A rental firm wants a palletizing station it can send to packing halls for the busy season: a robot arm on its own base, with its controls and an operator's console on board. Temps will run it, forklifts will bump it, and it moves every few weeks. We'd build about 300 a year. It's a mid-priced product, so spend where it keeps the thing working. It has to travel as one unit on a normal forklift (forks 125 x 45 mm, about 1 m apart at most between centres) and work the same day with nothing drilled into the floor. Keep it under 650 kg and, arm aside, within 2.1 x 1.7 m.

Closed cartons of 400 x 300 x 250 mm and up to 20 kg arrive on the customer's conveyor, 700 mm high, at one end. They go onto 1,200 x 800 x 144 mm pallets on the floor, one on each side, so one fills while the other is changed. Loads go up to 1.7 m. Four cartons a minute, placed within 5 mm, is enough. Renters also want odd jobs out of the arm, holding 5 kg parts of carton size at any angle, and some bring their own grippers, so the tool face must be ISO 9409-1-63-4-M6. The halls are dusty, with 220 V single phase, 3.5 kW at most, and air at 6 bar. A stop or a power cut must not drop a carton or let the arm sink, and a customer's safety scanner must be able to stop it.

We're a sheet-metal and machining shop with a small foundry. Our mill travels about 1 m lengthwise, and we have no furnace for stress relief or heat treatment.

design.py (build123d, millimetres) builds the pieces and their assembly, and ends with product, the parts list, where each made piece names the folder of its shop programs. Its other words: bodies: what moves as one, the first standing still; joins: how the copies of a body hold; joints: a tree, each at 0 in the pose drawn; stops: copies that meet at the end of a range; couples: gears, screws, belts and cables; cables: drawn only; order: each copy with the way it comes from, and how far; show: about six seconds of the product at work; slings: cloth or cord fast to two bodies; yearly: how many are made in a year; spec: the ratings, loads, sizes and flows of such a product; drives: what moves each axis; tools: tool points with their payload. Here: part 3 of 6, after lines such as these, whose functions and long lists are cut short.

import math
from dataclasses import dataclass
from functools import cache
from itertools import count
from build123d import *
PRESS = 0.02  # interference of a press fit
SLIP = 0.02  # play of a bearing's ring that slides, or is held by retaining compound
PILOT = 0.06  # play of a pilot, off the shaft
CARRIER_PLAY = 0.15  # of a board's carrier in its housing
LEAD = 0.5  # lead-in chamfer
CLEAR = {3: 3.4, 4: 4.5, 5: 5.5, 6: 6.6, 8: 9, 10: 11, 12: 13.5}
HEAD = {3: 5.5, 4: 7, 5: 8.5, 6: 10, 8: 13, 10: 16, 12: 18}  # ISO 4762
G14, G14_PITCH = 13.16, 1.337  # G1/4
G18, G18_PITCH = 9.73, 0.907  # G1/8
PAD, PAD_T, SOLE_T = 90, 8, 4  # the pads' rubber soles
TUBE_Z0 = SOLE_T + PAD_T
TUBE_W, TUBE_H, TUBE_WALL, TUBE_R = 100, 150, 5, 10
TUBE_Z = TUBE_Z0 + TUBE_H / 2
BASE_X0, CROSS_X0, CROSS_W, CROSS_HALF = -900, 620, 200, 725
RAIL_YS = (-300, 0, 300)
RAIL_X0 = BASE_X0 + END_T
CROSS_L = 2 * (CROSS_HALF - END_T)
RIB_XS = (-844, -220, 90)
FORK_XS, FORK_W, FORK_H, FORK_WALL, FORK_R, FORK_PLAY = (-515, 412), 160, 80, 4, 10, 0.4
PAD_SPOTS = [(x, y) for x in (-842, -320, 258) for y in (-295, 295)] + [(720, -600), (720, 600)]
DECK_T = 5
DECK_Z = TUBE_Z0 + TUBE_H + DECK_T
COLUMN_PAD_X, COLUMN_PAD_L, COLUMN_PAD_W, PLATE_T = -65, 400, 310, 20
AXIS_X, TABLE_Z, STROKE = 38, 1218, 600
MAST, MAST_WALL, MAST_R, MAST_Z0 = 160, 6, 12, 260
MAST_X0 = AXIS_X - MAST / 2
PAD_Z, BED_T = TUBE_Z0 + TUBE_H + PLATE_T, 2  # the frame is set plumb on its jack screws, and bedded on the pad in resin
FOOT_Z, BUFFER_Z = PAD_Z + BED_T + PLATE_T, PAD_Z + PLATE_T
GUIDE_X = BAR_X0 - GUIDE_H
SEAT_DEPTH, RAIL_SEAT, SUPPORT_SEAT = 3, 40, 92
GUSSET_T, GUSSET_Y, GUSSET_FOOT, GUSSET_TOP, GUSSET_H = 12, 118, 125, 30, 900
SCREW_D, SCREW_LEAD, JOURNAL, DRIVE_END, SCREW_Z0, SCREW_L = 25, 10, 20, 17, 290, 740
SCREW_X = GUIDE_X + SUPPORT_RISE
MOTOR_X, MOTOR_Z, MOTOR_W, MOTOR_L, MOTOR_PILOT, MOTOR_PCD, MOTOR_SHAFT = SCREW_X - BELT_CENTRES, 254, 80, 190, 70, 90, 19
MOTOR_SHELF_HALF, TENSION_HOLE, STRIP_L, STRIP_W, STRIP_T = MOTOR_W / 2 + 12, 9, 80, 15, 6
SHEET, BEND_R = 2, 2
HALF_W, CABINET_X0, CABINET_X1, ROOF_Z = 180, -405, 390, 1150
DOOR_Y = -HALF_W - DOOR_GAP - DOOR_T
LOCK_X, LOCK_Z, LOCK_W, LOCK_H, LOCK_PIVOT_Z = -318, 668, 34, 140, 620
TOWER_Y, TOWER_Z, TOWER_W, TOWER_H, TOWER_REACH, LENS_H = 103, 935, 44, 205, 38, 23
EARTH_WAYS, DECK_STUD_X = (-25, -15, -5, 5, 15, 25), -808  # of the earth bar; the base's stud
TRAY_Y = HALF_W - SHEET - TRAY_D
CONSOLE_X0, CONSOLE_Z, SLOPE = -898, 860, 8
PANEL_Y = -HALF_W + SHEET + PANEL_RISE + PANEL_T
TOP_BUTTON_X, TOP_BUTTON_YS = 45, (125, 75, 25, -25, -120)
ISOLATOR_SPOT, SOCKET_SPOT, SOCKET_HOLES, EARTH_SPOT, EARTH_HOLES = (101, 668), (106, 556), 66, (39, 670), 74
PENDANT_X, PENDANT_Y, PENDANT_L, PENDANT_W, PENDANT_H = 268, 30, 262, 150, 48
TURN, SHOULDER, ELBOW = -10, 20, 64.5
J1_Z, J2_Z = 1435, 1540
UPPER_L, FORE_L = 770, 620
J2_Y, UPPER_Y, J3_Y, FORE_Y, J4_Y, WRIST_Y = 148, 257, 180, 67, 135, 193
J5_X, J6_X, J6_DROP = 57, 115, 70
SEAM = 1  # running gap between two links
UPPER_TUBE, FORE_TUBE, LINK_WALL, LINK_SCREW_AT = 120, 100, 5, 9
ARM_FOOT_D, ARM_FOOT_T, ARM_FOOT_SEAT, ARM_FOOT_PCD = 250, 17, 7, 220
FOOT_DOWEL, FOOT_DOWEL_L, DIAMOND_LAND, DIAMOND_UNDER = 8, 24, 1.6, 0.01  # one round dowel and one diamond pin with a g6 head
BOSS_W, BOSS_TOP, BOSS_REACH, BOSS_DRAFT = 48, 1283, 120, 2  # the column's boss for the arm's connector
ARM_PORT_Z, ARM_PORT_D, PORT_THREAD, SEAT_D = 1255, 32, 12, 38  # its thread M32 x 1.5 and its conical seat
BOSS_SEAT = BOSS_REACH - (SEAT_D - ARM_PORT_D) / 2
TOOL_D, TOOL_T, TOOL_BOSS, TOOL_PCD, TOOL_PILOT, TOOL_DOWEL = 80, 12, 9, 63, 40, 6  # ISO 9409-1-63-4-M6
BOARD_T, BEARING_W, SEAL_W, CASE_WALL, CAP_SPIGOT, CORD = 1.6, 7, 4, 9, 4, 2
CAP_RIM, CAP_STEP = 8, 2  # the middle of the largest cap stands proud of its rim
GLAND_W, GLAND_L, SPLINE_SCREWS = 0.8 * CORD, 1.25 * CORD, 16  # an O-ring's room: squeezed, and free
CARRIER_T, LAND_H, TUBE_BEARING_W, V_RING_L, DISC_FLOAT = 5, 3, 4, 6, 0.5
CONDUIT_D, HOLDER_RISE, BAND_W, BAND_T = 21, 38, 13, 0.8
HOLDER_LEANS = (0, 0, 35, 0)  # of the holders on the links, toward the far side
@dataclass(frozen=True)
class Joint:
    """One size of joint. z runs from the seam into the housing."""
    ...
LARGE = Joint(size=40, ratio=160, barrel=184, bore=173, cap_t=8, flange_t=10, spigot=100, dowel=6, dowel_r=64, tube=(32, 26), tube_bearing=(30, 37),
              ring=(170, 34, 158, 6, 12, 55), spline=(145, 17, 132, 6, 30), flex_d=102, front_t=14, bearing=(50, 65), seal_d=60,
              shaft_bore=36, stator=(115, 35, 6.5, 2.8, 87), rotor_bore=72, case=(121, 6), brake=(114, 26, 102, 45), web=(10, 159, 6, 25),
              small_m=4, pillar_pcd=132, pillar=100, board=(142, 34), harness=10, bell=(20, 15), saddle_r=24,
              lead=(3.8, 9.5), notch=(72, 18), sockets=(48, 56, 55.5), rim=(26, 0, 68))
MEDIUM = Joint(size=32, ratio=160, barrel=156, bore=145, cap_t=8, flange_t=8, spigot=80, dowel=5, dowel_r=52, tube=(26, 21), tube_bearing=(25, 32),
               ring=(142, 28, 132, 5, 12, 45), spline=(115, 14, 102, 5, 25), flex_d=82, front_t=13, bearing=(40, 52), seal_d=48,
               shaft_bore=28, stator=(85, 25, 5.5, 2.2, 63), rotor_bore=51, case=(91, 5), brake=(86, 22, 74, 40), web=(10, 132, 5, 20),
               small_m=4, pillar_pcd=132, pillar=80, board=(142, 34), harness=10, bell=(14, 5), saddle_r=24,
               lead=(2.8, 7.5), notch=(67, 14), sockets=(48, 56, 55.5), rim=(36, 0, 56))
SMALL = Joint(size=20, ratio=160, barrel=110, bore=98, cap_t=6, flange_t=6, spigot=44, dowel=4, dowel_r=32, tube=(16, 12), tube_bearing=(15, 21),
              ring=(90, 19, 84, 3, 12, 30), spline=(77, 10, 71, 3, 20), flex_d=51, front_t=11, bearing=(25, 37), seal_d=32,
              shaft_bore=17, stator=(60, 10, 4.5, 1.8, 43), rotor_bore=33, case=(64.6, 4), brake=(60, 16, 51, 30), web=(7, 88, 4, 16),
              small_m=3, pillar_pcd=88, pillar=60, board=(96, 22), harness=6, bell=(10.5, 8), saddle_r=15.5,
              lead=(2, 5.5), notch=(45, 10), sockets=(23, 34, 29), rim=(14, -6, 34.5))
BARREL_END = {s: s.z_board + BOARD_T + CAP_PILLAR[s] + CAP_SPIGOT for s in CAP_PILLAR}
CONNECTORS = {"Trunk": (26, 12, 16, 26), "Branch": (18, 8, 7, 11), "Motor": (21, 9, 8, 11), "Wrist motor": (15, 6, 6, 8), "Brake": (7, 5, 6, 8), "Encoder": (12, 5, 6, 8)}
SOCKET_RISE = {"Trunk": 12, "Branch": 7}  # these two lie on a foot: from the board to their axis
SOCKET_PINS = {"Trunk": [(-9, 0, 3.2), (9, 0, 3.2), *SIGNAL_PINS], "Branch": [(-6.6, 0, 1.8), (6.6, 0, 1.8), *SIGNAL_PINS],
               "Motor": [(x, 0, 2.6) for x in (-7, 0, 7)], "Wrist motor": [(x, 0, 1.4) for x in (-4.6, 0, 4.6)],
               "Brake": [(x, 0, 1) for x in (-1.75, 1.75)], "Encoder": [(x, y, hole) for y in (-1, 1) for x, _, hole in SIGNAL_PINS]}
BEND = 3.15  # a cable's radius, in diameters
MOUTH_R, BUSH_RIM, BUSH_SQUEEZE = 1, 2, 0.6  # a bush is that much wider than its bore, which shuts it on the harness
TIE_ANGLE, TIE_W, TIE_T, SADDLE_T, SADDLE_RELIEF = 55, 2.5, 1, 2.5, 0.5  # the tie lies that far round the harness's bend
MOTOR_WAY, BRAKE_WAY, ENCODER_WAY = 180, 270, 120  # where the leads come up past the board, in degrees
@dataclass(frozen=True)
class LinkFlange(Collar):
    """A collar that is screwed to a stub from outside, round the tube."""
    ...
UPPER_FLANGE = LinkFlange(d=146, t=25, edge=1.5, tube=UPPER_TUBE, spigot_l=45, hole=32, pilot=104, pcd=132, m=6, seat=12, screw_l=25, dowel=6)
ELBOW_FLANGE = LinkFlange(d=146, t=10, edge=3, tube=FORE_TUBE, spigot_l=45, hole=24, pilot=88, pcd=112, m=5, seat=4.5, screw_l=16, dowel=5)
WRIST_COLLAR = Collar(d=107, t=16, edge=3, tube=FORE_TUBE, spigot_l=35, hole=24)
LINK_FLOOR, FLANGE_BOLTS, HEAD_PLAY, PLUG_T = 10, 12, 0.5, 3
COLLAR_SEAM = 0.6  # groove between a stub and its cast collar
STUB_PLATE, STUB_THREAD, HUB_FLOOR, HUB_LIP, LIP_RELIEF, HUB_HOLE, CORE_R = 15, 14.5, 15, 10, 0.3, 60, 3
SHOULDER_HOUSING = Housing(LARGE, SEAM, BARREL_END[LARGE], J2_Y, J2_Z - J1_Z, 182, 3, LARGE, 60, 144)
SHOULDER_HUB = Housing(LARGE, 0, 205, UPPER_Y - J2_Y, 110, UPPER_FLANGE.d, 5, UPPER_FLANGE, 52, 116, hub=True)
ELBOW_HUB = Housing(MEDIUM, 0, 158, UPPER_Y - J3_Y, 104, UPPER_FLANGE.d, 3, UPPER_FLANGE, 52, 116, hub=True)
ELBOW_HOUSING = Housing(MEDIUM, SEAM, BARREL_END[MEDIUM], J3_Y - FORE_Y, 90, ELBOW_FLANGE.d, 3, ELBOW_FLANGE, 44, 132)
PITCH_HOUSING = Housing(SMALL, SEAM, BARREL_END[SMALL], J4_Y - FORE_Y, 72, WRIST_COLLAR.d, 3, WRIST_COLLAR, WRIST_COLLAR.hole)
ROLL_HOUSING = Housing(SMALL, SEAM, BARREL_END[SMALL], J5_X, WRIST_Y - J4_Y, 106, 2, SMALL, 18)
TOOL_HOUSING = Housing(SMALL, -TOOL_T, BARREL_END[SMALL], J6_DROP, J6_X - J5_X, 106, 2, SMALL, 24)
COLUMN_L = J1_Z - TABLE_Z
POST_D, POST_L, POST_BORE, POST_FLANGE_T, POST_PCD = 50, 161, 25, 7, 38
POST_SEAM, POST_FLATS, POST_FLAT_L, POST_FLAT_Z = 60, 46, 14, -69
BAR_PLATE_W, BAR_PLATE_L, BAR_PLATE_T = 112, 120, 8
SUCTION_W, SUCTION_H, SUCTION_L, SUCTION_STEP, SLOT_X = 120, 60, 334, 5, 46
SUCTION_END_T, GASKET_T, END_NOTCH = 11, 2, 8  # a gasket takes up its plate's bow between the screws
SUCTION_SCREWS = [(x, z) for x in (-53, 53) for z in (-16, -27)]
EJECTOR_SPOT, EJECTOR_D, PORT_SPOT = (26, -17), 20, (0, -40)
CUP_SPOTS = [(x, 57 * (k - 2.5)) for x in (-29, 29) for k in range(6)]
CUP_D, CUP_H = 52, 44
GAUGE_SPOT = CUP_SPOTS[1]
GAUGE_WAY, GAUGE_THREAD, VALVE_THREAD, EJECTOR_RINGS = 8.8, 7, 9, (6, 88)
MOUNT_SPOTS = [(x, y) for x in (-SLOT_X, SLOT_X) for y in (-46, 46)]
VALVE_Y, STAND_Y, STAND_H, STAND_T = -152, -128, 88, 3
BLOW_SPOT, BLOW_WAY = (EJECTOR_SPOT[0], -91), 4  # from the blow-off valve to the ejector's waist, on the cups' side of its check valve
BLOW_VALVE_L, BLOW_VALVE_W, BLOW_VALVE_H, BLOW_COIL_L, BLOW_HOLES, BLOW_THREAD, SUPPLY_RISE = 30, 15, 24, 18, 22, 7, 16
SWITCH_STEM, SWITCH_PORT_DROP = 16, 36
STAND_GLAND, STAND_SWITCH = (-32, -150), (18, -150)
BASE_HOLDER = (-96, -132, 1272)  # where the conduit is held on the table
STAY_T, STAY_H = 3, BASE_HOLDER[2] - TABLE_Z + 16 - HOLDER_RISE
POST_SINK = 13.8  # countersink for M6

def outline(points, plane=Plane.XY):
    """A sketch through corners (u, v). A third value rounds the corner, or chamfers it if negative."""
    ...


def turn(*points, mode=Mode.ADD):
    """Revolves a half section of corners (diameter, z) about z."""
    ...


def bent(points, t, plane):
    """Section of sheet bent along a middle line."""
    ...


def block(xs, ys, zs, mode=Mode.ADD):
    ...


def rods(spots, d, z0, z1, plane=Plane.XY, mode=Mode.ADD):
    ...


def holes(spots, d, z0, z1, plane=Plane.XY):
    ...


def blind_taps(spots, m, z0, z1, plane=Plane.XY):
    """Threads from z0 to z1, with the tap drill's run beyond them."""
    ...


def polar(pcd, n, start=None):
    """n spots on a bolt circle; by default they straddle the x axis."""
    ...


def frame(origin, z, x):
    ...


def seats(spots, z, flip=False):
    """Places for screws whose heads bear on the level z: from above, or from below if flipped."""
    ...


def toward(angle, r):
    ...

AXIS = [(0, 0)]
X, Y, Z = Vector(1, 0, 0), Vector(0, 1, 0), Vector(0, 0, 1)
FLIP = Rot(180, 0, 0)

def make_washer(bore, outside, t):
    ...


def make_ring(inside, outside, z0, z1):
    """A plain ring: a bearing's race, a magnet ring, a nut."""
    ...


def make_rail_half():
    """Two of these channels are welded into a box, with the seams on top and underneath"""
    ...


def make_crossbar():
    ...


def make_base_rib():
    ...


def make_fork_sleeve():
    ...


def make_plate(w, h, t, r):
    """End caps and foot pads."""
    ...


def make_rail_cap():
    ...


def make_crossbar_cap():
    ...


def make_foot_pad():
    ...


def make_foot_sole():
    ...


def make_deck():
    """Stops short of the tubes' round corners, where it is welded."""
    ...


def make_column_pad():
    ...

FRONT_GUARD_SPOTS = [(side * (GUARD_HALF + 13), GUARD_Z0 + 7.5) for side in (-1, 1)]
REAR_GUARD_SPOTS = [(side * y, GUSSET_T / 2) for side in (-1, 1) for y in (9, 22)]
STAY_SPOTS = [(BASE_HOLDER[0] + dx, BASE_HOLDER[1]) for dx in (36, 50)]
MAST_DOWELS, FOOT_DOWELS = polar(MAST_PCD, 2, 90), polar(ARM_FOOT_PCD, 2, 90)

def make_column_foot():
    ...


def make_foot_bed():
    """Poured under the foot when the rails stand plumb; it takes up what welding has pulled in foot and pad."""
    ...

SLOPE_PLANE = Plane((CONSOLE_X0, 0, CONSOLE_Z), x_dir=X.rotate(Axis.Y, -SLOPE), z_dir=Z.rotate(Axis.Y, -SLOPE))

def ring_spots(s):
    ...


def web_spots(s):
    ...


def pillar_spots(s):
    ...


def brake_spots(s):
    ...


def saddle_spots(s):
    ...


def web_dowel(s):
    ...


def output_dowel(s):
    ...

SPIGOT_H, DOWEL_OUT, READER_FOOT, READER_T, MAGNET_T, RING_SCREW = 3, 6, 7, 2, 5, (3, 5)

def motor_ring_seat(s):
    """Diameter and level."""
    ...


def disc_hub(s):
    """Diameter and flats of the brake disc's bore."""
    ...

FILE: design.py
@cache
def make_brake(s):
    """Magnet body, springs, armature and end plate."""
    d, z0, z1 = s.brake[0], s.z_case, s.z_brake
    room, hole = 0.72 * d, s.bearing[0] + 4.1
    with BuildPart() as brake:
        turn((hole, z0), (d, z0), (d, z0 + 2.5), (d - 2, z0 + 2.5), (d - 2, z0 + 8), (d, z0 + 8), (d, z1, -LEAD), (hole, z1), (hole, z0 + 6.1), (room, z0 + 6.1),
             (room, z0 + 2.9), (hole, z0 + 2.9))
        holes(brake_spots(s), CLEAR[s.small_m], z0, z1)
        block((-d, s.lead_hole / 2 - s.lead_r), (-s.lead_hole / 2, s.lead_hole / 2), (z0, z1), Mode.SUBTRACT)  # motor leads
        holes([(-s.lead_r, 0)], s.lead_hole + 1.4, z0, z0 + 1)
    return brake.part


@cache
def make_brake_disc(s):
    """Slides on the shaft's flats, so that the armature can clamp it against the end plate."""
    z0, (bore, flats) = s.z_case + 3, disc_hub(s)
    with BuildPart() as disc:
        rods(AXIS, 0.72 * s.brake[0] - 0.6, z0, z0 + 3)
        rods(AXIS, bore + 5, z0, motor_ring_seat(s)[1] - DISC_FLOAT)
        with BuildSketch():
            Circle(bore / 2)
            Rectangle(flats, flats, mode=Mode.INTERSECT)
        extrude(amount=s.z_board, mode=Mode.SUBTRACT)
    return disc.part


def ring_screw_plane(seat):
    """Where an encoder ring's set screw bears on its shaft; z points outward."""
    return Plane((0, seat[0] / 2, seat[1] + MAGNET_T / 2), x_dir=X, z_dir=Y)


@cache
def make_encoder_ring(seat):
    d, z0 = seat
    with BuildPart() as ring:
        add(make_ring(d + PILOT, d + PILOT + 15, z0, z0 + MAGNET_T))
        holes(AXIS, RING_SCREW[0], -1, 8, ring_screw_plane(seat))
    return ring.part


def ring_screw_at(seat):
    return ring_screw_plane(seat).location * Pos(0, 0, RING_SCREW[1])


@cache
def make_encoder_reader(s):
    """Reads the motor's ring below it and the output's ring above it."""
    z0, z1 = s.z_brake, s.z_brake + READER_FOOT
    with BuildPart() as reader:
        rods(AXIS, s.brake[0], z1, z1 + READER_T)
        rods(brake_spots(s), HEAD[s.small_m] + 1, z0, z1)
        holes(AXIS, s.tube[0] + 2, z1, z1 + READER_T)
        holes(brake_spots(s), CLEAR[s.small_m], z0, z1 + READER_T)
        block((-s.brake[0], s.lead_hole / 2 - s.lead_r), (-12, 12), (z1, z1 + READER_T), Mode.SUBTRACT)  # motor leads
    return reader.part


def notches(s):
    """Angle and bottom radius of the ways for the leads and the harness."""
    return [(angle, s.notch[0]) for angle in (MOTOR_WAY, BRAKE_WAY, ENCODER_WAY)] + [(round(math.degrees(math.atan2(s.rim[1], s.notch[0]))), s.rim[2])]


def cut_notches(s, z0, z1):
    with BuildSketch(Plane.XY.offset(z0)) as ways:
        for angle, bottom in notches(s):
            with Locations(toward(angle, bottom + s.bore / 2)):
                SlotOverall(s.bore, s.notch[1], rotation=angle)
    extrude(ways.sketch, amount=z1 - z0, mode=Mode.SUBTRACT)


@cache
def make_carrier_blank(s):
    (_, outside), z0, z1 = s.tube_bearing, s.z_carrier, s.z_carrier + CARRIER_T
    d, seat, z_seat = s.bore + 1 - CARRIER_PLAY, outside + SLIP, z1 - TUBE_BEARING_W
    with BuildPart() as blank:
        turn((outside - 2, z0), (d, z0, -LEAD), (d, s.z_board), (outside + 6, s.z_board), (outside + 6, z1), (seat, z1, -0.3), (seat, z_seat), (outside - 2, z_seat))
    return blank.part


@cache
def make_board_carrier(s):
    """Centres in the housing and holds the cable tube's bearing. The board lies on its four lands; the bridge's heat goes through it,
    and through paste on its rim, into the housing."""
    z1 = s.z_carrier + CARRIER_T
    with BuildPart() as carrier:
        add(make_carrier_blank(s))
        block((-s.bore, s.bore), (-s.lane, s.lane), (z1, s.z_board), Mode.SUBTRACT)
        block((-s.lane, s.lane), (-s.bore, s.bore), (z1, s.z_board), Mode.SUBTRACT)
        holes(pillar_spots(s), CLEAR[s.small_m], s.z_carrier, s.z_board)
        holes(saddle_spots(s), 3, s.z_carrier, z1)
        cut_notches(s, s.z_carrier, s.z_board)
    return carrier.part


def heat_pad_size(s):
    return (18, 16) if s is SMALL else (28, 24)


@cache
def make_heat_pad(s):
    """Under the bridge, at its free thickness: the board squeezes it by a seventh."""
    with BuildPart() as pad:
        with BuildSketch(Plane.XY.offset(s.z_carrier + CARRIER_T)):
            with Locations(toward(MOTOR_WAY, s.sockets[0])):
                Rectangle(*heat_pad_size(s))
        extrude(amount=LAND_H + 0.5)
    return pad.part


@cache
def make_drive_board(s):
    with BuildPart() as board:
        rods(AXIS, s.board[0], 0, BOARD_T)
        cut_notches(s, 0, BOARD_T)
        holes(AXIS, s.board[1], 0, BOARD_T)
        holes(pillar_spots(s), s.small_m + 0.2, 0, BOARD_T)
        for kind, place in board_ports(s).values():
            for x, y, hole in pin_holes(kind, place):
                holes([(x, y)], hole, 0, BOARD_T)
    return board.part


def pin_holes(kind, place):
    """x, y and diameter of the holes for a socket's pins."""
    socket = Plane(place)
    middle, along, across = socket.from_local_coords((0, 0, CONNECTORS[kind][2] / 2)), socket.x_dir, Z.cross(socket.x_dir)
    return [(*tuple(middle + along * x + across * y)[:2], hole) for x, y, hole in SOCKET_PINS[kind]]


@cache
def make_socket(kind):
    """Its mouth faces +z; the cut corner keys the plug."""
    w, t, length, _ = CONNECTORS[kind]
    with BuildPart() as socket:
        block((-w / 2, w / 2), (-SOCKET_RISE.get(kind, t / 2), t / 2), (0, length))
        add(make_plug(kind), mode=Mode.SUBTRACT)
    return socket.part


@cache
def make_plug(kind):
    w, t, _, length = CONNECTORS[kind]
    x, y = w / 2 - 0.8, t / 2 - 0.8
    with BuildPart() as plug:
        extrude(outline([(-x, -y), (x, -y), (x, y, -1.2), (-x, y)], Plane.XY.offset(2)), amount=length - 2, dir=Z)
    return plug.part


def board_ports(s):
    """Kind and place of each connector of a drive board. All are on its upper face, and are reached when the cap is off."""
    top, (motor, small, middle) = s.z_board + BOARD_T, s.sockets
    inner, outer = "Branch" if s is SMALL else "Trunk", "Trunk" if s is LARGE else "Branch"
    return {"rim": (outer, frame((*s.rim[:2], top + SOCKET_RISE[outer]), X, Y)),
            "middle": (inner, frame((0, middle, top + SOCKET_RISE[inner]), -Y, X)),
            "motor": ("Wrist motor" if s is SMALL else "Motor", frame((*toward(MOTOR_WAY, motor), top), Z, Y)),
            "brake": ("Brake", frame((*toward(BRAKE_WAY, small), top), Z, X)),
            "encoder": ("Encoder", frame((*toward(ENCODER_WAY, small), top), Z, X))}

@cache
def make_harness_bush(s):
    """Grips the harness in the cable tube's output end, and guards that mouth. Its slit is shut."""
    (mouth, bell), d, z0 = s.bell, s.tube[1] + BUSH_SQUEEZE, -SPIGOT_H - BUSH_RIM
    with BuildPart() as bush:
        turn((mouth, z0), (s.tube[0], z0), (s.tube[0], -SPIGOT_H), (d, -SPIGOT_H), (d, bush_end(s), -1), (s.harness, bush_end(s), 1), (s.harness, z0 + bell))
    return bush.part


def bush_end(s):
    return s.bell[1] + s.harness - SPIGOT_H - BUSH_RIM


def saddle_seat(s):
    return Pos(0, 0, s.z_carrier + CARRIER_T)


def tie_plane(s):
    """Across the harness, in its bend between the cable tube and the plug, from the saddle's seat. y points out of the bend, z to the plug."""
    kind, place = board_ports(s)["middle"]
    radius, out = BEND * s.harness, -Y.rotate(Axis.X, -TIE_ANGLE)
    centre = (place * Pos(0, 0, CONNECTORS[kind][3])).position - saddle_seat(s).position - Z * radius
    return Plane(centre + out * radius, x_dir=-X, z_dir=Z.rotate(Axis.X, -TIE_ANGLE))


@cache
def make_harness_saddle(s):
    """Screwed on the carrier. Its ring keeps the harness off the turning tube's mouth; the harness is tied under its horn, which stands
    through the board, so that no twist or pull reaches the plug."""
    d, bore, rim, plane = s.harness, 2.3 * s.harness, s.board[1] - 1, tie_plane(s)
    waist, tip = TIE_W / 2 + 0.3, TIE_W / 2 + 2
    tongue = [plane.from_local_coords((0, out, along)) for out, along in
              ((d / 2, -0.8 * d), (d / 2, tip), (0.8 * d + TIE_T, tip), (0.8 * d + TIE_T, waist), (0.8 * d, waist), (0.8 * d, -waist))]
    with BuildPart() as saddle:
        with BuildSketch():
            SlotOverall(2 * s.saddle_r + 11, rim, rotation=90)
        extrude(amount=SADDLE_T)
        holes(AXIS, bore, 0, SADDLE_T)
        fillet(saddle.faces().sort_by(Axis.Z)[-1].inner_wires()[0].edges(), MOUTH_R)
        holes(AXIS, s.tube_bearing[1] - 1, 0, SADDLE_RELIEF)  # it bears on the bearing's outer ring only
        with Locations(*seats(saddle_spots(s), SADDLE_T)):
            CounterSinkHole(CLEAR[3] / 2, 2.24 * 3 / 2, counter_sink_angle=90)
        root, back = SADDLE_T - MOUTH_R, 1 - rim / 2
        extrude(outline([(back, root), (-bore / 2, root), (-bore / 2, SADDLE_T), *[(p.Y, p.Z) for p in tongue], (back, SADDLE_T + 0.6 * d, 2)], Plane.YZ), amount=d / 2, both=True)
    return saddle.part


@cache
def make_harness_tie(d):
    """Drawn tight round a harness and the saddle's horn, with its tail cut off."""
    with BuildPart() as tie:
        with BuildSketch():
            for t, mode in ((TIE_T, Mode.ADD), (0, Mode.SUBTRACT)):
                Circle(d / 2 + t, mode=mode)
                Rectangle(d + 2 * t, 0.8 * d + t, align=(Align.CENTER, Align.MIN), mode=mode)
        extrude(amount=TIE_W / 2, both=True)
        block((d / 2 + TIE_T / 2, d / 2 + 4), (0.8 * d - 3.5, 0.8 * d + TIE_T), (-2.2, 2.2))  # head
    return tie.part


def cap_spigot(s):
    return s.bore + 1 - 2 * PILOT


@cache
def make_cap(s):
    """z = 0 lies on the housing's end."""
    t, spigot, dish = s.cap_t, cap_spigot(s), s.pillar_pcd - 4 * s.small_m
    crown, step = s.barrel - 2 * CAP_RIM, t - CAP_STEP
    rim = [(crown, t, 1.5), (crown, step), (s.barrel, step, step - 2)] if s is LARGE else [(s.barrel, t, t - 2)]
    with BuildPart() as cap:
        turn((0, t), *rim, (s.barrel, 0), (spigot, 0), (spigot, -CAP_SPIGOT, -LEAD), (dish, -CAP_SPIGOT), (dish, t - 4), (0, t - 4))
        holes(pillar_spots(s), CLEAR[s.small_m], -CAP_SPIGOT, t)
        holes(pillar_spots(s), HEAD[s.small_m] + 1, t - s.small_m - 1, t)
    return cap.part


@cache
def make_face_seal(bore, cord=CORD):
    """An O-ring under z = 0, between two faces that squeeze its cord by a fifth. A cap comes off it freely."""
    with BuildPart() as ring:
        with Locations((0, 0, -0.4 * cord)):
            Torus((bore + cord) / 2, cord / 2)
    return ring.part


@cache
def make_o_ring(seat):
    """Stretched on its seat, in the middle of a gland that starts at z = 0 and squeezes its cord by a fifth."""
    with BuildPart() as ring:
        with Locations((0, 0, GLAND_L / 2)):
            Torus((seat + GLAND_W) / 2, CORD / 2)
    return ring.part


# ======== Links

def stub_plane(h):
    return Plane((h.reach, 0, h.stub_z), x_dir=Z, z_dir=X)


def tee(h, stock=0):
    """The outside of a housing; stock lengthens its three ends."""
    with BuildPart() as skin:
        with Locations((0, 0, h.start - stock)):
            Cylinder(h.joint.barrel / 2, h.end - h.start + 2 * stock, rotation=(0, 0, 180), align=(Align.CENTER, Align.CENTER, Align.MIN))
        rods(AXIS, h.stub_d, -h.reach, stock + (h.collar.t if h.collar else 0), stub_plane(h))
        fillet([e for e in skin.edges() if e.geom_type == GeomType.BSPLINE], h.blend)
    return skin.part


def stub_room(h):
    """The cored room behind a stub's face; it keeps clear of a drive's seat."""
    with BuildPart() as room:
        rods(AXIS, h.room, -h.reach, -STUB_PLATE, stub_plane(h))
        split(bisect_by=Plane.XY.offset(HUB_FLOOR + 3 if h.hub else h.joint.z_web + 4), keep=Keep.TOP)
        fillet(room.faces().sort_by(Axis.X)[-1].edges(), CORE_R)
    return room.part


def drive_seat(s, start):
    """Corners (diameter, z) of a housing's inside, from its mouth past the web that holds the drive."""
    return [(0, start), (s.bore + 2, start), (s.bore, start + 1), (s.bore, s.z_front), (s.spline[0] + 2, s.z_front), (s.spline[0] + 2, s.z_web),
            (s.bore - 2, s.z_web), (s.bore - 2, s.z_web + 2), (s.bore, s.z_web + 4)]


def cap_seat(s, end, floor):
    """Corners of the bore that centres the cap and the board's carrier, and of the O-ring's step."""
    step = cap_spigot(s) + 2 * GLAND_L
    return [(s.bore + 1, floor), (s.bore + 1, end - GLAND_W), (step, end - GLAND_W), (step, end), (0, end)]


def column_seat():
    """Corners of the column's bore for the board's carrier."""
    return [(LARGE.bore + 1, LARGE.z_carrier - 1), (LARGE.bore + 1, COLUMN_L - 1), (LARGE.bore + 3, COLUMN_L), (0, COLUMN_L)]


def link_dowel(f):
    return [(f.pilot / 2 - 12, 0)]


def drill_web(s):
    holes(web_spots(s), CLEAR[s.web[2]], s.z_front, s.z_web)
    holes(web_dowel(s), s.dowel + PRESS, s.z_front, s.z_web)
    if not s.pillars_on_case:
        holes(pillar_spots(s), s.small_m, s.z_front, s.z_web)


def output_thread(s):
    return s.ring[5] - s.flange_t - s.ring[1] + 1.5


def pilot_hole(d, depth, plane):
    """A register in a face, with its lead-in."""
    holes(AXIS, d, -depth, 0, plane)
    with Locations(plane.location):
        Cone(d / 2, d / 2 + LEAD, LEAD, align=(Align.CENTER, Align.CENTER, Align.MAX), mode=Mode.SUBTRACT)


def drill_output_face(s, plane):
    """Pilot, dowel hole and threads for a joint's output flange; the plane's z points out of the face."""
    pilot_hole(s.spigot, SPIGOT_H + 0.5, plane)
    holes(output_dowel(s), s.dowel + PRESS, -DOWEL_OUT - 2, 0, plane)
    blind_taps(ring_spots(s), s.ring[3], 0, -output_thread(s), plane)


def tap_spigot(f):
    for plane in radial_planes(f.spigot, f.t + LINK_SCREW_AT):
        holes(AXIS, 4, (f.bore - f.spigot) / 2 - 1, 0, plane)


def cast_collar(f):
    """Collar and hollow spigot, from the stub's face."""
    with BuildPart() as collar:
        turn((f.bore - 2 * CORE_R, 0), (f.d, 0), (f.d - 2 * COLLAR_SEAM, COLLAR_SEAM), (f.d, 2 * COLLAR_SEAM), (f.d, f.t, f.edge), (f.spigot, f.t), (f.spigot, f.top, -1),
             (f.bore, f.top), (f.bore, CORE_R))
        tap_spigot(f)
    return collar.part


@cache
def make_housing(h):
    s, face = h.joint, stub_plane(h)
    with BuildPart() as housing:
        add(tee(h))
        if h.hub:
            lip, z_lip = s.lip, h.z_lip
            turn((0, 0), (HUB_HOLE, 0), (HUB_HOLE, HUB_FLOOR + 3), (s.bore, HUB_FLOOR + 3, CORE_R), (s.bore, z_lip - HUB_LIP, CORE_R), (lip, z_lip - HUB_LIP), (lip, z_lip),
                 *cap_seat(s, h.end, z_lip), mode=Mode.SUBTRACT)
            holes(pillar_spots(s), s.small_m, z_lip - HUB_LIP, z_lip)
            drill_output_face(s, Plane(FLIP))
        else:
            turn(*drive_seat(s, h.start), (s.bore, s.z_carrier - 1), *cap_seat(s, h.end, s.z_carrier - 1), mode=Mode.SUBTRACT)
            drill_web(s)
        if h.room:
            add(stub_room(h), mode=Mode.SUBTRACT)
        holes(AXIS, h.passage, h.passage_end, 0, face)
        if isinstance(h.takes, Joint):
            drill_output_face(h.takes, face)
        elif h.collar:
            split(bisect_by=face, keep=Keep.BOTTOM)
            add(face.location * cast_collar(h.collar))
        else:
            pilot_hole(h.takes.pilot, SPIGOT_H, face)  # deeper than the pilot, so that the flange bears on the face alone
            blind_taps(polar(h.takes.pcd, FLANGE_BOLTS), h.takes.m, 0, -STUB_THREAD, face)
            holes(link_dowel(h.takes), h.takes.dowel + PRESS, -SPIGOT_H - DOWEL_OUT - 1.5, 0, face)
    return housing.part


def column_boss():
    with BuildPart() as boss:
        extrude(outline([(LARGE.bore / 2 - 8, J1_Z - BOSS_TOP), (BOSS_REACH, J1_Z - BOSS_TOP, 5), (BOSS_REACH, COLUMN_L - 8), (LARGE.bore / 2 - 8, COLUMN_L - 8)], Plane.XZ),
                amount=BOSS_W / 2, both=True, taper=BOSS_DRAFT)
    return boss.part


def column_skin(stock=0):
    z_foot = COLUMN_L - ARM_FOOT_T
    with BuildPart() as skin:
        turn((0, SEAM - stock), (LARGE.barrel, SEAM - stock), (LARGE.barrel, z_foot, 4), (ARM_FOOT_D, z_foot + 2, 2), (ARM_FOOT_D, COLUMN_L + stock), (0, COLUMN_L + stock))
        add(column_boss())
    return skin.part


@cache
def make_column():
    """The arm's foot; it holds J1, with the seam at z = 0 and the table at its far end."""
    with BuildPart() as column:
        add(column_skin())
        turn(*drive_seat(LARGE, SEAM), (LARGE.bore, LARGE.z_carrier - 1), *column_seat(), mode=Mode.SUBTRACT)
        drill_web(LARGE)
        holes(polar(ARM_FOOT_PCD, 8), CLEAR[10], COLUMN_L - ARM_FOOT_T, COLUMN_L)
        holes(polar(ARM_FOOT_PCD, 8), 18, COLUMN_L - ARM_FOOT_T - 4, COLUMN_L - ARM_FOOT_SEAT)
        holes(FOOT_DOWELS, FOOT_DOWEL + PRESS, COLUMN_L - ARM_FOOT_T - 4, COLUMN_L)
        port = [(0, J1_Z - ARM_PORT_Z)]
        with Locations(Plane.YZ.location * Pos(*port[0], (BOSS_SEAT + BOSS_REACH) / 2)):
            Cone(ARM_PORT_D / 2, SEAT_D / 2, BOSS_REACH - BOSS_SEAT, mode=Mode.SUBTRACT)
        holes(port, ARM_PORT_D, BOSS_SEAT - PORT_THREAD - 2, BOSS_SEAT, Plane.YZ)
        holes(port, ARM_PORT_D - 1.5, LARGE.bore / 2 - 3, BOSS_SEAT, Plane.YZ)
    return column.part


def radial_planes(d, z):
    """Four planes round a tube, their z pointing outward."""
    return [Plane((x, y, z), x_dir=Z, z_dir=(x, y, 0)) for x, y in polar(d, 4)]


@cache
def make_link_flange(f):
    """The tube is bonded and screwed on its spigot, in a fixture that holds both barrels parallel. The screws into the stub lie outside the tube,
    so that they can be retightened, and the casting comes off."""
    pilot, floor = f.pilot - PILOT, LINK_FLOOR - SPIGOT_H + 0.5
    with BuildPart() as flange:
        turn((f.hole, 0.5 - SPIGOT_H, -LEAD), (pilot, 0.5 - SPIGOT_H, -LEAD), (pilot, 0), (f.d, 0, -1), (f.d, f.t, f.edge), (f.spigot, f.t), (f.spigot, f.top, -1), (f.bore, f.top),
             (f.bore, floor), (f.hole, floor))
        holes(polar(f.pcd, FLANGE_BOLTS), CLEAR[f.m], 0, f.t)
        holes(polar(f.pcd, FLANGE_BOLTS), HEAD[f.m] + HEAD_PLAY, f.seat, f.t)
        holes(link_dowel(f), f.dowel - PRESS, -SPIGOT_H, floor)
        tap_spigot(f)
    return flange.part


@cache
def make_screw_plug(m):
    """Closes a counterbore flush, under z = 0."""
    d = HEAD[m] + HEAD_PLAY
    with BuildPart() as plug:
        turn((0, 0), (d, 0), (d, -PLUG_T, -0.3), (d - 2, -PLUG_T), (d - 2, -1), (0, -1))
    return plug.part


@cache
def make_link_bush(hole, harness):
    """Grips the harness where it enters a link's tube. Its slit is shut."""
    with BuildPart() as bush:
        turn((harness, 0, 1.5), (hole + BUSH_SQUEEZE, 0, -1), (hole + BUSH_SQUEEZE, LINK_FLOOR, -1), (harness, LINK_FLOOR, 1.5))
    return bush.part


LINK_SINK = 9.8  # countersink for M4
SUNK = (LINK_SINK - 2.24 * 4) / 2  # the link screws' heads lie this far under the tube's skin


@cache
def make_link_tube(d, length):
    with BuildPart() as tube:
        turn((d - 2 * LINK_WALL, 0), (d, 0), (d, length), (d - 2 * LINK_WALL, length))
        for plane in radial_planes(d, LINK_SCREW_AT) + radial_planes(d, length - LINK_SCREW_AT):
            holes(AXIS, CLEAR[4], -LINK_WALL - 1, 0, plane)
            mouth = LINK_SINK / 2
            with Locations(plane.location):
                Cone(0.1, mouth, mouth - 0.1, align=(Align.CENTER, Align.CENTER, Align.MAX), mode=Mode.SUBTRACT)
    return tube.part


@cache
def make_tool_flange():
    """Turns inside the mouth of the last housing; z = 0 is the face of J6's output flange."""
    z_face = -TOOL_T - TOOL_BOSS
    with BuildPart() as flange:
        turn((TOOL_PILOT, z_face, -LEAD), (TOOL_D, z_face, -LEAD), (TOOL_D, -TOOL_T), (SMALL.bore - 1, -TOOL_T, -LEAD), (SMALL.bore - 1, 0, -LEAD),
             (SMALL.tube[1], 0), (SMALL.tube[1], z_face + 6), (TOOL_PILOT, z_face + 6))
        drill_output_face(SMALL, Plane.XY)
        blind_taps(polar(TOOL_PCD, 4), 6, z_face, z_face + 11)
        holes([(TOOL_PCD / 2, 0)], TOOL_DOWEL + PRESS, z_face, z_face + 8)
    return flange.part


def make_band(d):
    return make_ring(d, d + 2 * BAND_T, -BAND_W / 2, BAND_W / 2)


@cache
def make_saddle(d):
    """Stands on a band, along x, and takes the conduit's holder."""
    with BuildPart() as saddle:
        block((0, d / 2 + 16), (-8, 8), (-BAND_W / 2, BAND_W / 2))
        holes(AXIS, d + 2 * BAND_T, -BAND_W, BAND_W)
        holes(AXIS, 6, d / 2 + 6, d / 2 + 16, Plane.YZ)
    return saddle.part


@cache
def make_holder():
    """The conduit runs through along z; its stud points to -x."""
    foot = 16 - HOLDER_RISE
    with BuildPart() as holder:
        with BuildSketch():
            Circle(CONDUIT_D / 2 + 4.5)
            Polygon((foot, -8), (0, -12), (0, 12), (foot, 8), align=None)
            with Locations((CONDUIT_D / 2 + 4.5, 0)):  # catch of its lid
                Rectangle(7, 10)
            Circle(CONDUIT_D / 2 + 0.5, mode=Mode.SUBTRACT)
        extrude(amount=7, both=True)
        rods(AXIS, 6, foot - 8, foot, Plane.YZ)
        rods(AXIS, HEAD[4], CONDUIT_D / 2 + 8, CONDUIT_D / 2 + 11, Plane.YZ)  # head of its clamp screw
    return holder.part


@cache
def make_holder_stay():
    """A bent strip that lifts the first holder off the table."""
    x, y, _ = BASE_HOLDER
    low, top = STAY_T / 2, STAY_H - STAY_T / 2
    with BuildPart() as stay:
        extrude(bent([(x - 10, top), (x + 18, top), (x + 18, low), (x + 59, low)], STAY_T, Plane.XZ.offset(-y)), amount=11, both=True)
        holes([(x, y)], CLEAR[6], STAY_H - STAY_T, STAY_H)
        holes(STAY_SPOTS, CLEAR[5], 0, STAY_T)
    return stay.part


# ======== Suction bar

@cache
def make_post():
    """z = 0 lies on the tool flange."""
    with BuildPart() as post:
        turn((POST_BORE, 4), (TOOL_PILOT - PILOT, 4, -LEAD), (TOOL_PILOT - PILOT, 0), (TOOL_D, 0, -LEAD), (TOOL_D, -POST_FLANGE_T, -LEAD), (POST_D, -POST_FLANGE_T),
             (POST_D, -POST_SEAM), (POST_D - 1, -POST_SEAM), (POST_D - 1, -POST_L, -LEAD), (POST_BORE, -POST_L))
        for side in (-1, 1):  # spanner flats
            block((side * POST_FLATS / 2, side * POST_D), (-POST_D, POST_D), (POST_FLAT_Z - POST_FLAT_L / 2, POST_FLAT_Z + POST_FLAT_L / 2), Mode.SUBTRACT)
        holes(polar(TOOL_PCD, 4), CLEAR[6], -POST_FLANGE_T, 0)
        holes([(TOOL_PCD / 2, 0)], TOOL_DOWEL - PRESS, -POST_FLANGE_T, 0)
        blind_taps(polar(POST_PCD, 4), 6, -POST_L, 14 - POST_L)
    return post.part


@cache
def make_bar_plate():
    with BuildPart() as plate:
        add(make_plate(BAR_PLATE_W, BAR_PLATE_L, BAR_PLATE_T, 8))
        holes(MOUNT_SPOTS, CLEAR[5], 0, BAR_PLATE_T)
        with Locations(*seats(polar(POST_PCD, 4), 0, flip=True)):
            CounterSinkHole(CLEAR[6] / 2, POST_SINK / 2, counter_sink_angle=90)
    return plate.part


def suction_outline():
    """Corners (x, z) of the bar's extruded section, with a T-slot along each upper edge."""
    w, h = SUCTION_W / 2, SUCTION_H
    half = [(w - 10, -h - SUCTION_STEP), (w - 10, -h), (w, -h), (w, 0), (SLOT_X + 3, 0), (SLOT_X + 3, -3), (SLOT_X + 6, -3), (SLOT_X + 6, -9),
            (SLOT_X - 6, -9), (SLOT_X - 6, -3), (SLOT_X - 3, -3), (SLOT_X - 3, 0)]
    return half + [(-x, z) for x, z in half[::-1]]


# Hollows of the section: the vacuum chamber, and three rooms that only save weight
SUCTION_ROOMS = [[(-55, -56), (55, -56), (55, -33), (-55, -33)], [(-20, -28), (12, -28), (12, -5), (-20, -5)], [(-47, -28), (-37, -28), (-37, -13), (-47, -13)],
                 [(39, -28), (48, -28), (48, -13), (39, -13)]]
STAND_SPOTS = [(-SLOT_X, STAND_Y + 18), (SLOT_X, STAND_Y + 18)]
VALVE_SPOTS = [(-8, VALVE_Y), (-24, VALVE_Y)]
BLOW_SCREWS = [(BLOW_SPOT[0] + side * BLOW_HOLES / 2, BLOW_SPOT[1]) for side in (-1, 1)]


@cache
def make_suction_body():
    low = -SUCTION_H - SUCTION_STEP
    with BuildPart() as body:
        extrude(outline(suction_outline(), Plane.XZ), amount=SUCTION_L / 2, both=True)
        for room in SUCTION_ROOMS:
            extrude(outline(room, Plane.XZ), amount=SUCTION_L / 2, both=True, mode=Mode.SUBTRACT)
        holes([EJECTOR_SPOT], EJECTOR_D, -SUCTION_L / 2, SUCTION_L / 2, Plane.XZ)
        holes(CUP_SPOTS, G14, low, -56)
        holes([CUP_SPOTS[6]], 8, -33, EJECTOR_SPOT[1])  # the ejector draws through this hole
        holes([GAUGE_SPOT], GAUGE_WAY, -33, 0)  # to the vacuum switch
        holes([GAUGE_SPOT], G18, -GAUGE_THREAD, 0)
        holes([BLOW_SPOT], BLOW_WAY, EJECTOR_SPOT[1], 0)
        blind_taps(BLOW_SCREWS, 3, 0, -BLOW_THREAD)
        blind_taps(VALVE_SPOTS, 4, 0, -VALVE_THREAD)
        for side in (-1, 1):
            blind_taps(SUCTION_SCREWS, 4, side * SUCTION_L / 2, side * (SUCTION_L / 2 - 11), Plane.XZ)
    return body.part


def end_blank(t):
    """The outline of the end plates and their gaskets; x and y are the section's x and z."""
    with BuildPart() as blank:
        with BuildSketch():
            with Locations((0, -SUCTION_H / 2)):
                RectangleRounded(SUCTION_W, SUCTION_H, 2)
            with Locations((-SLOT_X, 0), (SLOT_X, 0)):  # notches at the T-slots
                SlotOverall(2 * END_NOTCH, END_NOTCH, rotation=90, mode=Mode.SUBTRACT)
        extrude(amount=t)
        holes(SUCTION_SCREWS, CLEAR[4], 0, t)
    return blank.part


@cache
def make_gasket():
    with BuildPart() as gasket:
        add(end_blank(GASKET_T))
        holes([EJECTOR_SPOT, PORT_SPOT], 14, 0, GASKET_T)
    return gasket.part


@cache
def make_inlet_plate():
    with BuildPart() as plate:
        add(end_blank(SUCTION_END_T))
        holes(SUCTION_SCREWS, 8, SUCTION_END_T - 4, SUCTION_END_T)
        holes([EJECTOR_SPOT, PORT_SPOT], G18, 0, SUCTION_END_T)
    return plate.part


@cache
def make_exhaust_plate():
    with BuildPart() as plate:
        add(end_blank(SUCTION_END_T))
        holes(SUCTION_SCREWS, 8, 0, 4)
        holes([EJECTOR_SPOT], 14, 0, SUCTION_END_T)
    return plate.part


@cache
def make_ejector():
    """Multi-stage cartridge with its silencer; it draws at its waist."""
    d = EJECTOR_D - 0.4
    with BuildPart() as ejector:
        turn((5, 0), (d, 0, -1), (d, 14), (14, 16), (14, 80), (d, 82), (d, 98), (18, 99), (18, SUCTION_L), (14, SUCTION_L), (14, 98), (6, 50), (2, 18), (5, 10))
        holes([(0, 26), (0, 60)], 5, -8, 8, Plane.XZ)
        for z in EJECTOR_RINGS:
            add(make_washer(EJECTOR_D - 2 * GLAND_W, EJECTOR_D, GLAND_L).moved(Pos(0, 0, z)), mode=Mode.SUBTRACT)
    return ejector.part


@cache
def make_cup_nipple():
    with BuildPart() as nipple:
        with BuildSketch():
            RegularPolygon(9.5, 6, major_radius=False)
        extrude(amount=-5)
        rods(AXIS, G14, 0, 8)
        holes(AXIS, 5, -5, 8)
    return nipple.part


@cache
def make_cup():
    """Bellows cup with one and a half folds."""
    with BuildPart() as cup:
        turn((5, -5), (25, -5, 2), (27, -16), (CUP_D, -28), (CUP_D, -30), (38, -36), (CUP_D - 2, -42), (CUP_D - 2, -CUP_H), (CUP_D - 5, -CUP_H), (33, -36),
             (46, -29), (22, -18), (5, -18))
    return cup.part


@cache
def make_slot_nut():
    with BuildPart() as nut:
        block((-5.7, 5.7), (-7, 7), (-8, -3))
        holes(AXIS, 5, -8, -3)
    return nut.part


@cache
def make_elbow():
    """Push-in elbow, G1/8 to an 8 mm tube, which leaves along x."""
    with BuildPart() as elbow:
        with BuildSketch():
            RegularPolygon(7, 6, major_radius=False)
        extrude(amount=5)
        turn((0, -5), (G18, -5), (G18, 0), (13, 0), (13, 22, 4), (0, 22))
        rods([(0, 14)], 14.5, 0, 22, Plane.YZ)
        holes(AXIS, 5, -5, 14)
        holes([(0, 14)], 8.2, 0, 22, Plane.YZ)
    return elbow.part


@cache
def make_port_plug():
    with BuildPart() as plug:
        turn((0, -7), (G18, -7), (G18, 0), (14, 0), (14, 3, -LEAD), (0, 3))
        with BuildSketch(Plane.XY.offset(3)):
            RegularPolygon(2.5, 6, major_radius=False)
        extrude(amount=-4, mode=Mode.SUBTRACT)
    return plug.part


@cache
def make_valve_stand():
    """Its foot is screwed to the slots; its shelf holds the conduit's end and the vacuum switch."""
    t = STAND_T
    with BuildPart() as stand:
        extrude(bent([(STAND_Y + 28, t / 2), (STAND_Y, t / 2), (STAND_Y, STAND_H - t / 2), (STAND_Y - 42, STAND_H - t / 2)], t, Plane.YZ), amount=SLOT_X + 9, both=True)
        for xs in ((-SLOT_X - 9, -6), (20, SLOT_X + 9)):  # the upright is narrow
            block(xs, (STAND_Y - 2.5 * t, STAND_Y + 2.5 * t), (0, STAND_H), Mode.SUBTRACT)
        holes(STAND_SPOTS, CLEAR[5], 0, t)
        holes([STAND_GLAND], 20.4, STAND_H - t, STAND_H)
        holes([STAND_SWITCH], 10, STAND_H - t, STAND_H)
    return stand.part


@cache
def make_valve_body():
    with BuildPart() as valve:
        block((-32, 26), (-12, 12), (0, 28))
        chamfer(valve.edges().filter_by(Axis.X), 1)
        holes([(x, 0) for x, _ in VALVE_SPOTS], CLEAR[4], 0, 28)
        rods([(0, 16)], 9, 26, 58, Plane.YZ)  # armature tube and its nut
        rods([(0, 16)], 14, 58, 61, Plane.YZ)
    return valve.part


@cache
def make_valve_coil():
    with BuildPart() as coil:
        block((26, 58), (-11, 11), (3, 29))
        fillet(coil.edges().filter_by(Axis.X), 3)
        holes([(0, 16)], 9, 26, 58, Plane.YZ)
    return coil.part


@cache
def make_blow_valve():
    """Stands on its outlet. The supply runs through it to the ejector's valve."""
    with BuildPart() as valve:
        block((-BLOW_VALVE_L / 2, BLOW_VALVE_L / 2), (-BLOW_VALVE_W / 2, BLOW_VALVE_W / 2), (0, BLOW_VALVE_H))
        chamfer(valve.edges().filter_by(Axis.X), 1)
        holes([(side * BLOW_HOLES / 2, 0) for side in (-1, 1)], CLEAR[3], 0, BLOW_VALVE_H)
        holes([(0, SUPPLY_RISE)], 8.2, -BLOW_VALVE_W / 2, BLOW_VALVE_W / 2, Plane.XZ)
        holes(AXIS, BLOW_WAY + 3.2, 0, 0.8)  # recess for its O-ring
        holes(AXIS, BLOW_WAY, 0, SUPPLY_RISE / 2)  # up to the shut seat
    return valve.part


@cache
def make_blow_coil():
    with BuildPart() as coil:
        block((BLOW_VALVE_L / 2, BLOW_VALVE_L / 2 + BLOW_COIL_L), (-BLOW_VALVE_W / 2, BLOW_VALVE_W / 2), (3, BLOW_VALVE_H - 1))
        fillet(coil.edges().filter_by(Axis.X), 2)
    return coil.part


@cache
def make_switch_elbow():
    """Push-in elbow with a G1/8 socket, on the vacuum switch's stem; its tube leaves along -x."""
    top, port = 7 - SWITCH_STEM, [(0, -SWITCH_PORT_DROP)]
    with BuildPart() as elbow:
        with BuildSketch(Plane.XY.offset(top)):
            RegularPolygon(7, 6, major_radius=False)
        extrude(amount=-11)
        turn((0, -SWITCH_PORT_DROP - 9), (13, -SWITCH_PORT_DROP - 9, 4), (13, top), (0, top))
        rods(port, 14.5, -18, 0, Plane.YZ)
        holes(AXIS, G18, -SWITCH_STEM - 1, top)
        holes(AXIS, 5, -SWITCH_PORT_DROP, top)
        holes(port, 8.2, -18, 0, Plane.YZ)
    return elbow.part


@cache
def make_vacuum_switch():
    with BuildPart() as switch:
        block((-15, 15), (-15, 15), (26, 56))
        fillet(switch.edges(), 4)
        turn((0, -SWITCH_STEM), (G18, -SWITCH_STEM), (G18, 0), (17, 0), (17, 26), (0, 26))
    return switch.part


# ======== Places

ARM = Pos(AXIS_X, 0, 0) * Rot(0, 0, TURN)
UPPER = ARM * Pos(0, 0, J2_Z) * Rot(0, -SHOULDER, 0)
FORE = UPPER * Pos(UPPER_L, 0, 0) * Rot(0, ELBOW, 0)
WRIST = FORE * Pos(FORE_L, 0, 0) * Rot(0, SHOULDER - ELBOW, 0)
# The housing's side of each joint
J1_AT = frame((AXIS_X, 0, J1_Z), -Z, X)
J2_AT = ARM * frame((0, J2_Y, J2_Z), -Y, -Z)
J3_AT = FORE * frame((0, J3_Y, 0), -Y, X)
J4_AT = FORE * frame((FORE_L, J4_Y, 0), -Y, -X)
J5_AT = WRIST * frame((J5_X, WRIST_Y, 0), -X, -Y)
J6_AT = WRIST * frame((J6_X, WRIST_Y, -J6_DROP), Z, -X)
# The output's side
J1_OUT = J2_AT * stub_plane(SHOULDER_HOUSING).location
J2_OUT = UPPER * frame((0, J2_Y, 0), -Y, X)
J3_OUT = UPPER * frame((UPPER_L, J3_Y, 0), -Y, -X)
J4_OUT = J5_AT * stub_plane(ROLL_HOUSING).location
J5_OUT = J6_AT * stub_plane(TOOL_HOUSING).location
J6_OUT = J6_AT * Rot(0, 0, 180 - TURN)
HOUSED = {LARGE: [J1_AT, J2_AT], MEDIUM: [J3_AT], SMALL: [J4_AT, J5_AT, J6_AT]}
OUTPUT = {LARGE: [J1_OUT, J2_OUT], MEDIUM: [J3_OUT], SMALL: [J4_OUT, J5_OUT, J6_OUT]}
CAPPED = {LARGE: [J2_AT], MEDIUM: HOUSED[MEDIUM], SMALL: HOUSED[SMALL]}
SHOULDER_HUB_AT, ELBOW_HUB_AT = J2_OUT * FLIP, J3_OUT * FLIP
CAP_AT = {s: [at * Pos(0, 0, BARREL_END[s]) for at in CAPPED[s]] for s in CAPPED}
CAP_AT[LARGE].append(SHOULDER_HUB_AT * Pos(0, 0, SHOULDER_HUB.end))
CAP_AT[MEDIUM].append(ELBOW_HUB_AT * Pos(0, 0, ELBOW_HUB.end))
# The links' flanges and the wrist's collar, from the shoulder outward
LINK_ENDS = [(at * stub_plane(h).location, h.takes) for at, h in
             ((SHOULDER_HUB_AT, SHOULDER_HUB), (ELBOW_HUB_AT, ELBOW_HUB), (J3_AT, ELBOW_HOUSING), (J4_AT, PITCH_HOUSING))]
LINK_SCREWS = [at * plane.location * Pos(0, 0, -SUNK) for at, f in LINK_ENDS for plane in radial_planes(f.tube, f.t + LINK_SCREW_AT)]
BAND_AT = [link * frame((x, y, 0), X, Z) * Rot(0, 0, -lean) for lean, (link, y, x) in zip(HOLDER_LEANS, (
    (UPPER, UPPER_Y, SHOULDER_HUB.reach + UPPER_FLANGE.t + LINK_SCREW_AT), (UPPER, UPPER_Y, UPPER_L - ELBOW_HUB.reach - UPPER_FLANGE.t - LINK_SCREW_AT),
    (FORE, FORE_Y, ELBOW_HOUSING.reach + ELBOW_FLANGE.t + LINK_SCREW_AT), (FORE, FORE_Y, FORE_L - PITCH_HOUSING.reach - WRIST_COLLAR.t - LINK_SCREW_AT)))]
HOLDER_AT = [frame(BASE_HOLDER, X, Z)] + [at * Pos(f.tube / 2 + HOLDER_RISE, 0, 0) for at, (_, f) in zip(BAND_AT, LINK_ENDS)]
POST_AT = J6_OUT * Pos(0, 0, -TOOL_T - TOOL_BOSS)
GRIP = POST_AT * Pos(0, 0, -POST_L - BAR_PLATE_T)
INLET_AT = GRIP * frame((0, -SUCTION_L / 2 - GASKET_T, 0), -Y, X)
EXHAUST_AT = GRIP * frame((0, SUCTION_L / 2 + GASKET_T + SUCTION_END_T, 0), -Y, X)
CUP_AT = [GRIP * at for at in seats(CUP_SPOTS, -SUCTION_H - SUCTION_STEP)]
FOOT_PIN_AT = [Pos(AXIS_X + x, y, TABLE_Z - FOOT_DOWEL_L / 2) for x, y in FOOT_DOWELS]

LOCK_AT = frame((LOCK_X, DOOR_Y, LOCK_Z), -Y, X)
PENDANT_AT = SLOPE_PLANE.location * Pos(PENDANT_X, PENDANT_Y)
TOWER_AT = [frame((CABINET_X0, side * TOWER_Y, TOWER_Z), -X, -Y) for side in (-1, 1)]
TOP_AT = [SLOPE_PLANE.location * Pos(TOP_BUTTON_X, y) for y in TOP_BUTTON_YS]
LEGEND = Pos(0, 0, 1.5)
GUARD_SCREWS = ([frame((MOTOR_X - MOTOR_SHELF_HALF - SHEET, y, MOTOR_Z - GUSSET_T + z), -X, Y) for y, z in REAR_GUARD_SPOTS]
                + [frame((GUIDE_X + SEAT_DEPTH + SHEET, y, z), X, Y) for y, z in FRONT_GUARD_SPOTS])
# Earth studs on the far wall, the end wall, the lift frame, the door, the service cover, the console, the mast and the deck
EARTH_AT = [frame((-330, HALF_W - SHEET, 230), -Y, X), frame((CABINET_X1 - SHEET, -120, 260), -X, Y), frame((-200, GUSSET_Y + GUSSET_T / 2, 230), Y, X),
            frame((320, DOOR_Y + SHEET, 260), Y, X), frame((-800, HALF_W, 600), -Y, X), frame((CONSOLE_X0 + SHEET, -10, 695), X, Y), frame((MAST_X0 + MAST, 30, 470), X, Y),
            Pos(DECK_STUD_X, EARTH_SPOT[0], DECK_Z)]
PULLEY_SEATS = [(SCREW_X, DRIVE_END), (MOTOR_X, MOTOR_SHAFT)]


def on_front(y, z):
    return frame((CONSOLE_X0, y, z), -X, -Y)


def on_panel(x, z):
    return frame((x, PANEL_Y, z), Y, -X)


def on_tray(x, z):
    return frame((x, TRAY_Y, z), -Y, X)


def facing_x(x, y, z):
    return frame((x, y, z), X, Y)


def housed(s, piece, *places):
    """Copies of a piece on the housing's side of each joint of one size."""
    return [at * place * piece for at in HOUSED[s] for place in places or [Pos()]]


def driven(s, piece, *places):
    return [at * place * piece for at in OUTPUT[s] for place in places or [Pos()]]


def capped(s, piece, *places):
    return [at * place * piece for at in CAP_AT[s] for place in places or [Pos()]]


# Every connector of the six boards: kind and place
PORTS = [(kind, at * place) for s in HOUSED for at in HOUSED[s] for kind, place in board_ports(s).values()]


def connectors(kind, make):
    return [at * make(kind) for its, at in PORTS if its == kind]


def dowel_l(s):
    return s.flange_t + DOWEL_OUT


def pillar_stud(s):
    return (s.case[1] if s.pillars_on_case else s.web[0]) - 1


def cap_screw_l(s):
    return 4 * s.small_m


def bearing_seats(s):
    return seats(AXIS, s.z_bearing) + seats(AXIS, s.z_floor)


def tube_bearing_seat(s):
    return Pos(0, 0, s.z_carrier + CARRIER_T - TUBE_BEARING_W)


def winding_seats(s):
    return seats(AXIS, s.z_stack, flip=True) + seats(AXIS, s.z_stack + s.stator[1])


def link_seats(at, f, z):
    return [at * seat for seat in seats(polar(f.pcd, FLANGE_BOLTS), z)]


def link_bush_at(at, f):
    return at * Pos(0, 0, 0.5 - SPIGOT_H if isinstance(f, LinkFlange) else -LINK_FLOOR)


def link_dowel_at(at, f):
    return at * Pos(*link_dowel(f)[0], 0.5 - SPIGOT_H - DOWEL_OUT)


if __name__ == "__main__":
    assembly = Compound(children=[
        *[frame((RAIL_X0, y, TUBE_Z), X, Y * side) * make_rail_half() for y in RAIL_YS for side in (-1, 1)],  # Rail half
        frame((CROSS_X0 + CROSS_W / 2, -CROSS_L / 2, TUBE_Z), Y, -X) * make_crossbar(),  # Crossbar-1
        *[frame((x, y + TUBE_W / 2, TUBE_Z), Y, -X) * make_base_rib() for y in RAIL_YS[:2] for x in RIB_XS],  # Base rib
        *[frame((x, y - TUBE_W / 2, TUBE_Z), Y, -X) * make_fork_sleeve() for y in RAIL_YS for x in FORK_XS],  # Fork sleeve
        *[facing_x(BASE_X0, y, TUBE_Z) * make_rail_cap() for y in RAIL_YS],  # Rail cap
        *[frame((CROSS_X0 + CROSS_W / 2, side * CROSS_L / 2, TUBE_Z), Y * side, X) * make_crossbar_cap() for side in (-1, 1)],  # Crossbar cap
        *[Pos(x, y, SOLE_T) * make_foot_pad() for x, y in PAD_SPOTS],  # Foot pad
        *[Pos(x, y, 0) * make_foot_sole() for x, y in PAD_SPOTS],  # Foot sole
        Pos(0, 0, DECK_Z - DECK_T) * make_deck(),  # Deck-1
        Pos(COLUMN_PAD_X, 0, TUBE_Z0 + TUBE_H) * make_column_pad(),  # Column pad-1
        Pos(COLUMN_PAD_X, 0, FOOT_Z - PLATE_T) * make_column_foot(),  # Column foot-1
        Pos(COLUMN_PAD_X, 0, PAD_Z) * make_foot_bed(),  # Foot bed-1
